Makers of sliding mitre saws need a linear ball bearing that carries the saw head along a steel rod. It must run freely and without rattle, keep out sawdust and fit an existing housing. The same unit is sold as a spare, so it must survive handling and fitting by hand with no rod inside. A second, longer bearing on another rod takes tilting and torque.

The rod is 25 h6, hardened, ground and chamfered. The housing bore is 40 H7. Lengthwise, the bearing lies between a shoulder and a circlip DIN 472 40 x 1.75; both leave the middle 30 mm clear.

This is a middle-priced product in a crowded market. Cost matters, but not above smooth running. The maker is a bearing firm with press work, plastic and rubber moulding, heat treatment, turning, milling, broaching, grinding and surface treatment. Its mould bases take up to four side slides, square to one another. Suppliers offer castings, sintered parts, springs, rolling elements and standard hardware.

| Need | Target or limit |
|---|---|
| Yearly volume | 100,000 |
| Length | 35 mm, 0 to -0.3 |
| Mass | 140 g at most |
| Stroke | 300 mm |
| Static radial load, any direction | 700 N, contact pressure up to 5,300 MPa |
| Working load and life | 150 N over 200 km |
| Drag, greased, at 150 N | 10 N at most |
| Radial play on the rod | 0.03 mm at most |
| Lengthwise push on the inner parts while fitting | 150 N |
| Surroundings | -10 to +60 °C, sawdust at both ends |
| Rod removed | No piece may fall out |

# The design

**What the saw asks**

1. **Rolling, with balls that come back.** The drag limit shows why the saw needs balls: a plain bush with a friction coefficient of 0.1 would drag 15 N under 150 N. Balls in a simple travelling cage move half the stroke, 150 mm, and can't stay inside 35 mm. So the balls must circulate in closed loops.

2. **The governing load is 700 N on one row.** Between two rows, both share it. Directly over one row, that row takes most of it.

**Fitting the loops between rod and housing**

3. **Six rows, 60° apart.** With 0.013 mm of play, the two neighbouring rows together relieve the top row of about a seventh. With four or five rows the neighbours carry next to nothing. One ball of four would then take 700 / 4 = 175 N, or about 5,480 MPa on the rod.

4. **3.5 mm balls.** The raceway is straight for 16 mm and its ends fall away gently, so a row always has the support of at least four fully loaded balls. Each takes 700 / 1.17 / 4 = 150 N. The contact pressure is (6FE*²/π³R²)^(1/3) = 5,210 MPa, with E* = 114,000 MPa and R = 1.635 mm.
   - 3 mm balls, five to the row, come to about 5,340 MPa.
   - 4 mm balls with the same turns push the return channels out by 0.5 mm in radius. That leaves about 1.0 mm of sleeve behind the retaining grooves, against 1.5 mm now.

5. **Fifteen balls to a loop.** Two 17.2 mm straights and two turns of 3.4 mm radius make a path of 55.8 mm. Sixteen balls need 56 mm and don't fit. Fifteen leave a little over 2 mm free, less than one ball, so none can drop far behind.

**The sleeve: raceway, channels and ledges**

6. **One sleeve of 100Cr6, hardened to about 60 HRC.** Separate steel tracks in a plastic shell would be lighter. But 40 mm of acetal grows about 40 x 0.0001 x 40 = 0.16 mm when warmed by 40 K, far more than the housing's fit allows. The outside stays plain, since the housing holds the ends.

7. **Lands and channels.** The lands are ground to 32 mm, 0 to -0.01: the rod plus two balls. Between them run six channels of 5 mm radius, where returning balls have 0.2 mm of room outside them. The channel floors lie at 17.74 mm radius, just inside the 17.8 mm mouth, so a broach passes straight through.

8. **Soft entry into load.** Each land ends in a ground crown that falls 0.03 mm in 1.5 mm, so a ball takes up load gradually. A ball in mid-turn reaches 16.7 mm radius and the land is at 16 mm. A ramp therefore opens to 17 mm, and a cone runs on to the mouth.

**The retainer: guiding balls without carrying load**

9. **Moulded acetal.** The retainer holds roughly 5 cm³ of material: about 7 g in acetal, nearly 40 g in steel. Steel would take the bearing to about 150 g. Acetal also slides well against the balls.

10. **Slots narrower than the balls.** Each load track opens into the 25.5 mm bore through a slot about 2.5 mm wide, so a 3.5 mm ball can't fall out. The return track keeps about 1.1 mm of wall over the bore. The turns climb 0.3 mm away from the rod. The slot hooks after the ball as far as mid-turn, where the groove would otherwise leave only about 0.2 mm of plastic.

11. **Flanks that lean 31°.** Four slides at right angles must draw six grooves, some of them 30° off a slide's line. One degree more gives draft. Round the turns the outer flank steepens. Upright flanks would guide the balls more closely, but need six radial slides.

12. **Lobes as keys.** Six lobes, 33.2 mm across, enter the sleeve's channels and hold each slot under its land.

**Closing the ends: strength and sealing kept apart**

13. **Steel snap rings take the push.** A seal could hold the retainer too, but a rubber bead that snaps in by hand could strip out under 150 N. Each ring is 0.76 mm spring steel in a 37 mm groove, behind a steel ledge 0.4 mm high. Closing it from 37.1 to 35.6 mm strains it 1.525 x (1/16.275 - 1/17.025) = 0.41%, about 850 MPa. That suits hardened strip.

14. **Rubber seals only seal.** Each nitrile lip has a 24.6 mm bore, 0.2 mm a side under the rod. A 0.38 mm steel end ring, bonded in, keeps the seal flat. The bead is squeezed 0.25 mm a side in its undercut.

**Making 100,000 a year**

| Piece | Process | What it asks of the shape |
|---|---|---|
| Sleeve | Turn from tube, broach, harden, tumble, grind, oil | Straight channels; ramps as run-out for the wheel; equal 0.9 mm grooves for one tool |
| Retainer | Injection mould, two core pins, four slides | Like grooves; 0.5° bore draft from the middle |
| Snap ring | Blank from hardened strip, tumble, phosphate | Flat, with rounded tips |
| End ring | Pierce and blank together, tumble, phosphate, prime | Flat, with a wide web |
| Seal | Press and cure on the end ring | A bead small enough to strip; flash kept off the wiping edge |

Bought: 90 balls to a bearing, 3.5 mm, ISO 3290 grade 10. That is nine million a year, which is a ball maker's work.

**Filling and closing**

1. Mould each seal on its primed end ring.
2. Gauge the sleeve's lands and choose one matching ball gauge.
3. Press the first snap ring in through a cone. Turn the sleeve over.
4. Slide in the empty retainer, 8 mm short of home. It stands about 5 mm out, with one turn of each loop open and the straights covered.
5. Feed six balls into each load track, seven into each return track and two into the open turn. Filling the retainer outside the sleeve would leave 90 loose balls to hold.
6. Push the retainer home, then fit the second snap ring.
7. Snap in both seals, steel inward.
8. Run the bearing on a master rod, then oil and bag it.

**Check against the brief**

| Target | Verdict |
|---|---|
| Volume | Not shown: the processes suit 100,000 a year, but cycle times and machine capacity have to be worked out |
| Rod and housing | Met: 25 mm inside the balls, 40 h6 outside |
| Length | Met over the steel ends, which lie between shoulder and circlip: 34.9 mm. A seal dragged outward can stand 0.15 mm proud, but its lip is 26.1 mm across and touches neither, as both leave 30 mm clear |
| Mass | Met: 120 g |
| Stroke | Met: the loops have no end |
| 700 N static | To be tested. The sum passes by a thin 2%: 5,210 MPa with four balls and 0.013 mm of play, so the balls must be matched to the lands. It takes the sleeve as stiff; if the sleeve gives in a loose housing, the neighbouring rows help less and the pressure can near 5,480 MPa, over the limit. The sleeve's give in the loosest housing must be worked out before release; if the limit is passed, the loaded row needs more or larger balls |
| 150 N over 200 km | To be tested. An estimated 500 N dynamic rating gives 50 x (500/150)³ = 1,850 km |
| Drag | To be tested; a few newtons expected |
| Play | Met: about 0.013 mm with matched balls, nearly all of it the rod's tolerance |
| No rattle | Missed: the turns leave unloaded balls up to 0.6 mm of spare height, and the retainer has end play in which to knock |
| 150 N push | To be tested; the snap ring is estimated to hold about 400 N |
| -10 to +60 °C | Retainer fit met: at 60 °C it grows about 0.12 mm more than the sleeve, within at least 0.2 mm of end play. Seals to be tested cold |
| Sawdust | To be tested |
| Rod removed | Met: the slots hold the balls |
| Cost | Not costed |

**Trade-offs and open points**

- I rate the bearing at 700 N static, with nothing to spare over the brief. A rating of 780 N would rely on balls partly on the crowns sharing the load: an estimated 5,180 MPa. But when a loop's free place lies in the loaded row, four balls can carry alone, and 780 N would press them to about 5,400 MPa, over the 5,300 MPa allowed. At 700 N four balls see 5,210 MPa if the neighbouring rows help as reckoned; a load test must show that.
- Under the ramps a turn is up to 0.6 mm higher than a ball, so unloaded balls may rattle. The saw must run without rattle, so before release the ramps must lie closer to the balls; how close has to be worked out and tested, as a tight turn may add drag or jam a ball. The model below still has the higher ramps.
- The retainer's end play is 0.2 to 0.48 mm as drawn, and may reach 0.74 mm at the limits of size. The retainer can knock between its snap rings whenever the saw head reverses, so this stays open: the play must be cut or cushioned, with room left for the 0.12 mm that heat takes.
- The leaning flanks leave no room for coring, so the retainer's bore may sink slightly, away from the rod.

design.py (build123d, millimetres) builds the pieces and their assembly, and ends with product, the parts list, where each made piece names the folder of its shop programs. Its other words: bodies: what moves as one, the first standing still; joins: how the copies of a body hold; joints: a tree, each at 0 in the pose drawn; flexible: thin and springy; order: each copy with the way it comes from, and how far; show: about six seconds of the product at work; stands: false if it is held, hung or bolted down; mounted: what a wall, door or bench holds; part_of: the larger machine; carries: the load of its use; yearly: how many are made in a year; spec: the ratings, loads, sizes and flows of such a product; tolerances: datums, sizes and fits that matter, by piece.

FILE: design.py
"""Closed linear ball bushing, 25 x 40 x 35, with six ball circuits and a seal at each end."""
from math import atan2, cos, degrees, hypot, radians, sin, tan

from build123d import *


# Standard faces
ROD_D = 25  # the balls run on a hardened rod, 25 h6
SLEEVE_D = 40  # h6, plain; it lies in a housing bore 40 H7, between a shoulder and a circlip DIN 472 40 x 1.75
LENGTH = 34.9  # ground inside the standard's 35 0/-0.3
STATIC_RATING = 700

# Ball circuit: an oval on the plane that touches the pitch circle at the load track
BALL_D = 3.5
CIRCUITS = 6
CIRCUIT_PITCH = 360 / CIRCUITS
FIRST_TRACK = 58  # degrees from +x
BALLS = 15  # in each circuit
STRAIGHT = 17.2
TURN_R = 3.4
TURN_LIFT = 0.3  # the turns climb away from the rod, which leaves a stout tongue under them
TURN_STATIONS = range(0, 181, 15)
PITCH_R = (ROD_D + BALL_D) / 2
RETURN_ANGLE = -degrees(atan2(2 * TURN_R, PITCH_R))
TOP_BALL = 0.6  # the first ball of the load row has entered the upper turn so far; the loop's free place lies there

# Sleeve
RIM_WIDTH, RIM_HEIGHT, RIM_R = 1, 1.7, 1.2  # lead-in for the housing
MOUTH_D, MOUTH_CHAMFER = 35.6, 0.3
SHOULDER = 14.9  # from the middle to a snap ring
SNAP_GROOVE_D, SNAP_GROOVE_WIDTH = 37, 0.9  # takes the snap ring
UNDERCUT_D, UNDERCUT_WIDTH = 36.2, 0.9  # takes the seal's bead
LAND_D, LAND_LENGTH = ROD_D + 2 * BALL_D, 16  # raceways
CROWN_LENGTH, CROWN_DROP = 1.5, 0.03  # ground on at each end of a land, to load a ball gently
RAMP_D, RAMP_LENGTH = 34, 2  # room for the turns; beyond it a cone leads the empty retainer in
CHANNEL_R, CHANNEL_PLAY = 5, 0.2  # return channels
CHANNEL_CENTRE = hypot(PITCH_R, 2 * TURN_R) + BALL_D / 2 + CHANNEL_PLAY - CHANNEL_R
CROWN_END = LAND_LENGTH / 2 + CROWN_LENGTH
SNAP_LEDGE = SHOULDER + SNAP_GROOVE_WIDTH
SEAL_LEDGE = SNAP_LEDGE + UNDERCUT_WIDTH

# Retainer
RETAINER_BORE, BORE_DRAFT, BORE_CHAMFER = 25.5, 0.5, 0.5
SLOT_WIDTH, SLOT_HEIGHTS = 2.5, (-0.8, 0.6)  # the slot is cut from inside the bore up into the bed
HOOK_TIP, HOOK_R, HOOK_ARC = (-3.5, 12), 1, (95, 165)  # a slot's round end: centre, radius, start and sweep
CREST_D, LOBE_BLEND_R, END_CHAMFER = 33.2, 1, 0.4  # the lobes, and their lead-in
RETAINER_PLAY, END_PLAY = 0.15, 0.2  # a side, and in all with both snap rings at their shoulders
RETAINER_LENGTH = 2 * SHOULDER - END_PLAY
GROOVE_WIDTH, GROOVE_HEIGHT, SLIDE_DRAFT = 3.8, 1.9, 1
FLARE = 30 + SLIDE_DRAFT  # six like grooves are drawn by four slides, so all their flanks lean

# Snap ring, end ring and seal
SNAP_D, SNAP_BORE, SNAP_THICKNESS = 37.1, 31, 0.76  # as free: it presses into its groove
SNAP_GAP, SNAP_TIP_R = 6, 0.6  # lets it close to pass the mouth
RING_D, RING_BORE, RING_THICKNESS = 34.4, 28, 0.38  # stiffens the seal
SEAL_D, SEAL_EDGE_R = 35.4, 0.3
SEAL_THICKNESS = 1.2  # with its ring
BEAD_D, BEAD_LEAD, BEAD_HEIGHT = 36.7, 0.65, 0.8  # squeezed in the undercut, with room to bulge
LIP_BORE, LIP_D, LIP_HEIGHT = 24.6, 26.1, 0.5  # the lip is 0.4 smaller than the rod
LIP_ROOT_BORE, LIP_ROOT_D = 25.3, 26.6
LIP_LEAD = 0.1  # keeps the mould's flash off the wiping edge


def on_turn(angle):
    """A ball's centre in the upper turn, from the load track at 0 to the return track at 180."""
    flat = Vector(0, TURN_R, 0).rotate(Axis.X, angle)
    return flat + (PITCH_R + TURN_LIFT * sin(radians(angle)) ** 2, -TURN_R, STRAIGHT / 2)


def ball_path():
    """Centre line of one circuit: down the load track, round, up the return track, round."""
    upper = [on_turn(angle) for angle in TURN_STATIONS]
    lower = [Vector(p.X, p.Y, -p.Z) for p in upper]
    with BuildLine() as path:
        for start, turn in ((upper[0], lower), (lower[-1], upper[::-1])):
            track = Line(start, turn[0])
            Spline(turn, tangents=(track % 1, -(track % 1)), tangent_scalars=(1, 1))
    return path.wire()


PATH = ball_path()


def on_path(distance):
    return PATH @ (distance / PATH.length % 1)


def ball_train(first):
    """Distances along the path of balls that lie one against the next, and of the free place behind them."""
    train = [first]
    for _ in range(BALLS):
        distance = train[-1] + BALL_D
        while (on_path(distance) - on_path(train[-1])).length < BALL_D:
            distance += 0.005
        train.append(distance)
    return train


def bore_half():
    """Section of the retainer's bore, from its middle to one end."""
    end, waist = RETAINER_LENGTH / 2, RETAINER_BORE / 2
    mouth = waist + (end - BORE_CHAMFER) * tan(radians(BORE_DRAFT))
    with BuildSketch() as half:
        Polygon((0, 0), (waist, 0), (mouth, end - BORE_CHAMFER), (mouth + BORE_CHAMFER, end), (0, end), align=None)
    return half.sketch


def raceway():
    """Line of a land from its middle to the end of its crown, as (radius, z)."""
    with BuildLine() as race:
        land = Line((LAND_D / 2, 0), (LAND_D / 2, LAND_LENGTH / 2))
        TangentArc(land @ 1, (LAND_D / 2 + CROWN_DROP, CROWN_END), tangent=land % 1)
    return race.wire()


def make_sleeve():
    end, outside, mouth = LENGTH / 2, SLEEVE_D / 2, MOUTH_D / 2
    race = raceway()
    with BuildPart() as sleeve:
        with BuildSketch(Plane.XZ) as wall:
            with BuildLine():
                add(race)
                Polyline(race @ 0, (outside, 0), (outside, end - RIM_HEIGHT), (outside - RIM_WIDTH, end),
                         (mouth + MOUTH_CHAMFER, end), (mouth, end - MOUTH_CHAMFER),
                         (mouth, SEAL_LEDGE), (UNDERCUT_D / 2, SEAL_LEDGE), (UNDERCUT_D / 2, SNAP_LEDGE),
                         (SNAP_GROOVE_D / 2, SNAP_LEDGE), (SNAP_GROOVE_D / 2, SHOULDER), (mouth, SHOULDER),
                         (RAMP_D / 2, CROWN_END + RAMP_LENGTH), race @ 1)
            make_face()
            fillet(wall.vertices().group_by(Axis.Y)[-1].sort_by(Axis.X)[-1], RIM_R)
            mirror(about=Plane.XZ)
        revolve(axis=Axis.Z)
        with BuildSketch():
            with PolarLocations(CHANNEL_CENTRE, CIRCUITS, RETURN_ANGLE):
                Circle(CHANNEL_R)
        extrude(amount=end, both=True, mode=Mode.SUBTRACT)
    return sleeve.part


def groove_section(angle):
    """The groove at this angle round the upper turn: a round bed and two flanks, of which the outer one steepens."""
    flares = (FLARE * (1 + cos(radians(angle)) ** 2) / 2, -FLARE)
    with BuildSketch() as section:
        with BuildLine():
            bed = CenterArc((0, 0), GROOVE_WIDTH / 2, 90 + flares[0], 180 - flares[0] + flares[1])
            outer, inner = [PolarLine(bed @ k, GROOVE_HEIGHT - (bed @ k).X, flare, length_mode=LengthMode.HORIZONTAL)
                            for k, flare in enumerate(flares)]
            Line(outer @ 1, inner @ 1)
        make_face()
    return Pos(on_turn(angle)) * Rot(X=angle) * section.face()


def slot_outline(height):
    """The hooked slot of a load track, at this height over the bore."""
    spread = height * tan(radians(FLARE))
    with BuildSketch() as outline:
        with BuildLine():
            tip = CenterArc(HOOK_TIP, HOOK_R + spread, *HOOK_ARC)
            for side, hook_end in ((1, tip @ 0), (-1, tip @ 1)):
                y = side * (SLOT_WIDTH / 2 + spread)
                lip = Line((y, 0), (y, STRAIGHT / 2))
                TangentArc(lip @ 1, hook_end, tangent=lip % 1)
            mirror(about=Plane.XZ)
        make_face()
    return Plane.YZ.offset(RETAINER_BORE / 2 + height) * outline.face()


def circuit():
    """The room of one circuit: its oval groove, and the slot through which the loaded balls reach the rod."""
    sections = [groove_section(angle) for angle in TURN_STATIONS]
    slot = [slot_outline(height) for height in SLOT_HEIGHTS]
    end_wall = Plane(on_turn(90) + (0, 0, GROOVE_WIDTH / 2)).rotated((0, -SLIDE_DRAFT, 0))
    with BuildPart() as oval:
        loft(sections)
        split(bisect_by=end_wall, keep=Keep.BOTTOM)
        for section in (sections[0], sections[-1]):
            extrude(section, STRAIGHT / 2, dir=(0, 0, -1))
        mirror(about=Plane.XY)
        loft(slot)
    return oval.part


def make_retainer():
    room = circuit()
    with BuildPart() as retainer:
        with BuildSketch() as outline:  # the lobes key into the sleeve's channels
            Circle(LAND_D / 2 - RETAINER_PLAY)
            with PolarLocations(CHANNEL_CENTRE, CIRCUITS, RETURN_ANGLE):
                Circle(CHANNEL_R - RETAINER_PLAY)
            Circle(CREST_D / 2, mode=Mode.INTERSECT)
            fillet(outline.vertices(), LOBE_BLEND_R)
        extrude(amount=RETAINER_LENGTH / 2, both=True)
        chamfer(retainer.faces().filter_by(Axis.Z).edges(), END_CHAMFER)
        with BuildSketch(Plane.XZ):
            add(bore_half())
            mirror(about=Plane.XZ)
        revolve(axis=Axis.Z, mode=Mode.SUBTRACT)
        with PolarLocations(0, CIRCUITS):
            add(room, mode=Mode.SUBTRACT)
    return retainer.part


def make_snap_ring():
    with BuildPart() as ring:
        with BuildSketch() as outline:
            Circle(SNAP_D / 2)
            Circle(SNAP_BORE / 2, mode=Mode.SUBTRACT)
            Rectangle(SNAP_D, SNAP_GAP, align=(Align.MIN, Align.CENTER), mode=Mode.SUBTRACT)
            fillet(outline.vertices().filter_by_position(Axis.X, 0, SNAP_D), SNAP_TIP_R)
        extrude(amount=SNAP_THICKNESS)
    return ring.part


def make_end_ring():
    with BuildPart() as ring:
        with BuildSketch():
            Circle(RING_D / 2)
            Circle(RING_BORE / 2, mode=Mode.SUBTRACT)
        extrude(amount=RING_THICKNESS)
    return ring.part


def make_seal():
    edge, bead, top = SEAL_D / 2, BEAD_D / 2, SEAL_THICKNESS + LIP_HEIGHT
    with BuildPart() as seal:
        with BuildSketch(Plane.XZ) as section:
            Polygon((RING_D / 2, 0), (edge, 0), (bead, BEAD_LEAD), (bead, BEAD_HEIGHT), (edge, BEAD_HEIGHT),
                    (edge, SEAL_THICKNESS), (LIP_ROOT_D / 2, SEAL_THICKNESS), (LIP_D / 2, top),
                    (LIP_BORE / 2 + LIP_LEAD, top), (LIP_BORE / 2, top - 2 * LIP_LEAD),
                    (LIP_ROOT_BORE / 2, RING_THICKNESS), (RING_D / 2, RING_THICKNESS), align=None)
            fillet(section.vertices().sort_by_distance((edge, SEAL_THICKNESS))[0], SEAL_EDGE_R)
        revolve(axis=Axis.Z)
    return seal.part


def make_ball():
    with BuildPart() as ball:
        Sphere(BALL_D / 2)
    return ball.part


MIDDLE = Location((0, 0, LENGTH / 2), FIRST_TRACK)
CIRCUIT_PLACES = [MIDDLE * Rot(Z=CIRCUIT_PITCH * c) for c in range(CIRCUITS)]
END_PLACES = [MIDDLE * Rot(X=flip) * Pos(Z=SHOULDER) for flip in (180, 0)]
TRAIN = ball_train(-TOP_BALL)

if __name__ == "__main__":
    snap_ring, ring, seal, ball = make_snap_ring(), make_end_ring(), make_seal(), make_ball()
    assembly = Compound(children=[
        MIDDLE * make_sleeve(),  # Sleeve-1
        MIDDLE * make_retainer(),  # Retainer-1
        *[place * snap_ring for place in END_PLACES],  # Snap ring
        *[place * Pos(Z=SNAP_THICKNESS) * ring for place in END_PLACES],  # End ring
        *[place * Pos(Z=SNAP_THICKNESS) * seal for place in END_PLACES],  # Seal
        *[place * Pos(on_path(s)) * ball for place in CIRCUIT_PLACES for s in TRAIN[:BALLS]],  # Ball
    ])

# The balls are fed in while the retainer stands partly out of the sleeve, which covers all but the lower turns
FEED_STROKE, FEED_TRAVEL = 8, 12  # the retainer is so far short of home; a ball's way from the feed tube
LOAD_ROW, OPEN_TURN, RETURN_ROW = range(6), range(6, 8), range(8, BALLS)
FEED_ORDER = [*LOAD_ROW, *reversed(RETURN_ROW), *OPEN_TURN]


def feed_way(ball):
    """A ball's moves from its place, along its track to the middle of the open turn, and out to the feed tube."""
    points = [on_path(TRAIN[ball])]
    if ball not in OPEN_TURN:
        bend = [on_turn(angle if ball in LOAD_ROW else 180 - angle) for angle in range(0, 91, 30)]
        track = bend[::-1] + [Vector(p.X, p.Y, -p.Z) for p in bend]
        points += [p for p in track if p.Z < points[0].Z]
    return [end - start for start, end in zip(points, points[1:])] + [Vector(FEED_TRAVEL, 0, 0)]


# The saw's rod, no piece of the bushing, rolls the loaded balls at half its speed; they push the others round.
# The train runs either way without end or stop; each range is only the loop's free length
FREE_LENGTH = PATH.length - (TRAIN[-1] - TRAIN[0])
MOVED = ball_train(-TOP_BALL - FREE_LENGTH)
bodies, joints, filling, forth = {"sleeve": []}, [], [], {}
RUNS = {"first ball": (0, 0), **{f"loaded ball {b}": (b, b) for b in range(1, 6)},
        "lower turn": (6, 8), "return row": (9, 13), "last ball": (14, 14)}
for c, place in enumerate(CIRCUIT_PLACES):
    balls = [f"Ball-{c * BALLS + b + 1}" for b in range(BALLS)]
    outward, ahead = place.x_axis.direction, {}
    filling += [{"put": [balls[b]], "aside": dict.fromkeys(("Sleeve-1", "Snap ring-2"), [0, 0, FEED_STROKE]),
                 "path": [list(move.rotate(Axis.Z, place.orientation.Z)) for move in feed_way(b)]} for b in FEED_ORDER]
    for part, (first, last) in RUNS.items():
        start, finish = [(place * Pos(on_path(train[first]))).position for train in (TRAIN, MOVED)]
        kind, at, axis, reach = "slide", start, finish - start, (finish - start).length
        if part == "lower turn":
            kind, at = "hinge", (place * Pos(PITCH_R, -TURN_R, -STRAIGHT / 2)).position
            axis, reach = outward + (0, 0, TURN_LIFT / TURN_R), degrees((TRAIN[first] - MOVED[first]) / TURN_R)
        name = f"circuit {c + 1} {part}"
        bodies[name] = balls[first:last + 1]
        joints.append({"name": name, "type": kind, "on": "sleeve", "moves": name, "at": list(at),
                       "axis": list(axis.normalized()), "range": [0, round(reach, 2)], "after": dict(ahead)})
        ahead[name] = forth[name] = round(reach, 2)
back = dict.fromkeys(forth, 0)

END_FACE_R = MOUTH_D / 2 + 1.5 * MOUTH_CHAMFER
CHANNEL_FLOORS = PolarLocations(CHANNEL_CENTRE + CHANNEL_R, CIRCUITS, RETURN_ANGLE).locations

product = {
    "name": "Linear ball bushing 25 x 40 x 35",
    "yearly": 100000,
    "part_of": "mitre saw slide",
    "pieces": {
        "Sleeve": {"folder": "sleeve", "material": "bearing steel 100Cr6", "finish": "steel"},
        "Retainer": {"folder": "retainer", "material": "acetal (POM)", "finish": "black plastic"},
        "Snap ring": {"folder": "snap_ring", "material": "spring steel", "finish": "blackened steel", "flexible": True},
        "End ring": {"folder": "end_ring", "material": "steel DC01", "finish": "blackened steel"},  # phosphate and primer
        "Seal": {"folder": "seal", "material": "rubber NBR", "finish": "black rubber"},
        "Ball": {"bought": f"BALL {BALL_D}"},  # ISO 3290 grade 10, of one gauge that is matched to the sleeve
    },
    "bodies": bodies,
    "joins": [["Seal-1", "End ring-1", "overmould"], ["Seal-2", "End ring-2", "overmould"],
              ["Seal-1", "Sleeve-1", "snap"], ["Seal-2", "Sleeve-1", "snap"],
              ["Snap ring-1", "Sleeve-1", "snap"], ["Snap ring-2", "Sleeve-1", "snap"]],
    "joints": joints,
    "order": [
        # Each seal is moulded onto its primed ring, and not pushed on
        {"group": "lower seal", "steps": [{"put": ["End ring-1"]}, {"put": ["Seal-1"], "from": [0, 0, -1], "travel": 5}]},
        {"group": "upper seal", "steps": [{"put": ["End ring-2"]}, {"put": ["Seal-2"], "from": [0, 0, 1], "travel": 5}]},
        {"put": ["Sleeve-1"]},
        # A cone closes each snap ring to pass the mouth
        {"put": ["Snap ring-2"], "from": [0, 0, 1], "travel": 10},
        # With the sleeve upside down, the empty retainer goes most of the way in, is filled, and is pushed home
        {"put": ["Retainer-1"], "from": [0, 0, -1], "travel": LENGTH},
        *filling,
        {"put": ["Snap ring-1"], "from": [0, 0, -1], "travel": 10},
        {"put": ["@lower seal"], "from": [0, 0, -1], "travel": 10},
        {"put": ["@upper seal"], "from": [0, 0, 1], "travel": 10},
    ],
    "show": [{"move": move, "seconds": 1} for move in (forth, back) * 3],
    "stands": False,  # loose, it stands on either end; at work the saw's housing holds it between a shoulder and a circlip
    "mounted": ["Sleeve-1"],
    "carries": [{"on": [f"Ball-{b + 1}" for b in range(1, 6)], "newtons": STATIC_RATING,
                 "way": list(CIRCUIT_PLACES[0].x_axis.direction)}],
    "spec": {"size": [SLEEVE_D, SLEEVE_D, LENGTH], "grams": 120, "celsius": [-20, 80]},
    "tolerances": {  # datum A is the outside, on which the sleeve seats in its housing; B is a ground end
        "Sleeve": {"general": "ISO 2768-mK",
                   "datums": [[SLEEVE_D / 2, 0, 0], [END_FACE_R, 0, -LENGTH / 2]],
                   "features": [{"at": [SLEEVE_D / 2, 0, 0], "size": "h6", "ra": 0.4},
                                {"at": [LAND_D / 2, 0, 0], "size": [-0.01, 0], "position": 0.015, "ra": 0.2},
                                {"at": [END_FACE_R, 0, LENGTH / 2], "place": 0.1},
                                *[{"at": list(floor.position), "size": "JS11", "position": 0.1} for floor in CHANNEL_FLOORS],
                                *[feature for side in (-1, 1) for feature in (
                                    {"at": [MOUTH_D / 2, 0, side * (SEAL_LEDGE + MOUTH_CHAMFER / 2)], "size": "JS10"},
                                    {"at": [UNDERCUT_D / 2, 0, side * (SNAP_LEDGE + SEAL_LEDGE) / 2], "size": "JS10"},
                                    {"at": [SNAP_GROOVE_D / 2, 0, side * (SHOULDER + SNAP_LEDGE) / 2], "size": "JS10"},
                                    {"at": [(UNDERCUT_D + SNAP_GROOVE_D) / 4, 0, side * SNAP_LEDGE], "place": 0.05})]]},
        "Retainer": {"features": [{"at": [LAND_D / 2 - RETAINER_PLAY, 0, RETAINER_LENGTH / 2 - 1], "size": [-0.15, 0.05]},
                                  {"at": [PITCH_R, 0, RETAINER_LENGTH / 2], "place": 0.1}]},
        "Snap ring": {"features": [{"at": [-SNAP_D / 2, 0, SNAP_THICKNESS / 2], "size": [0, 0.1]}]},
    },
}
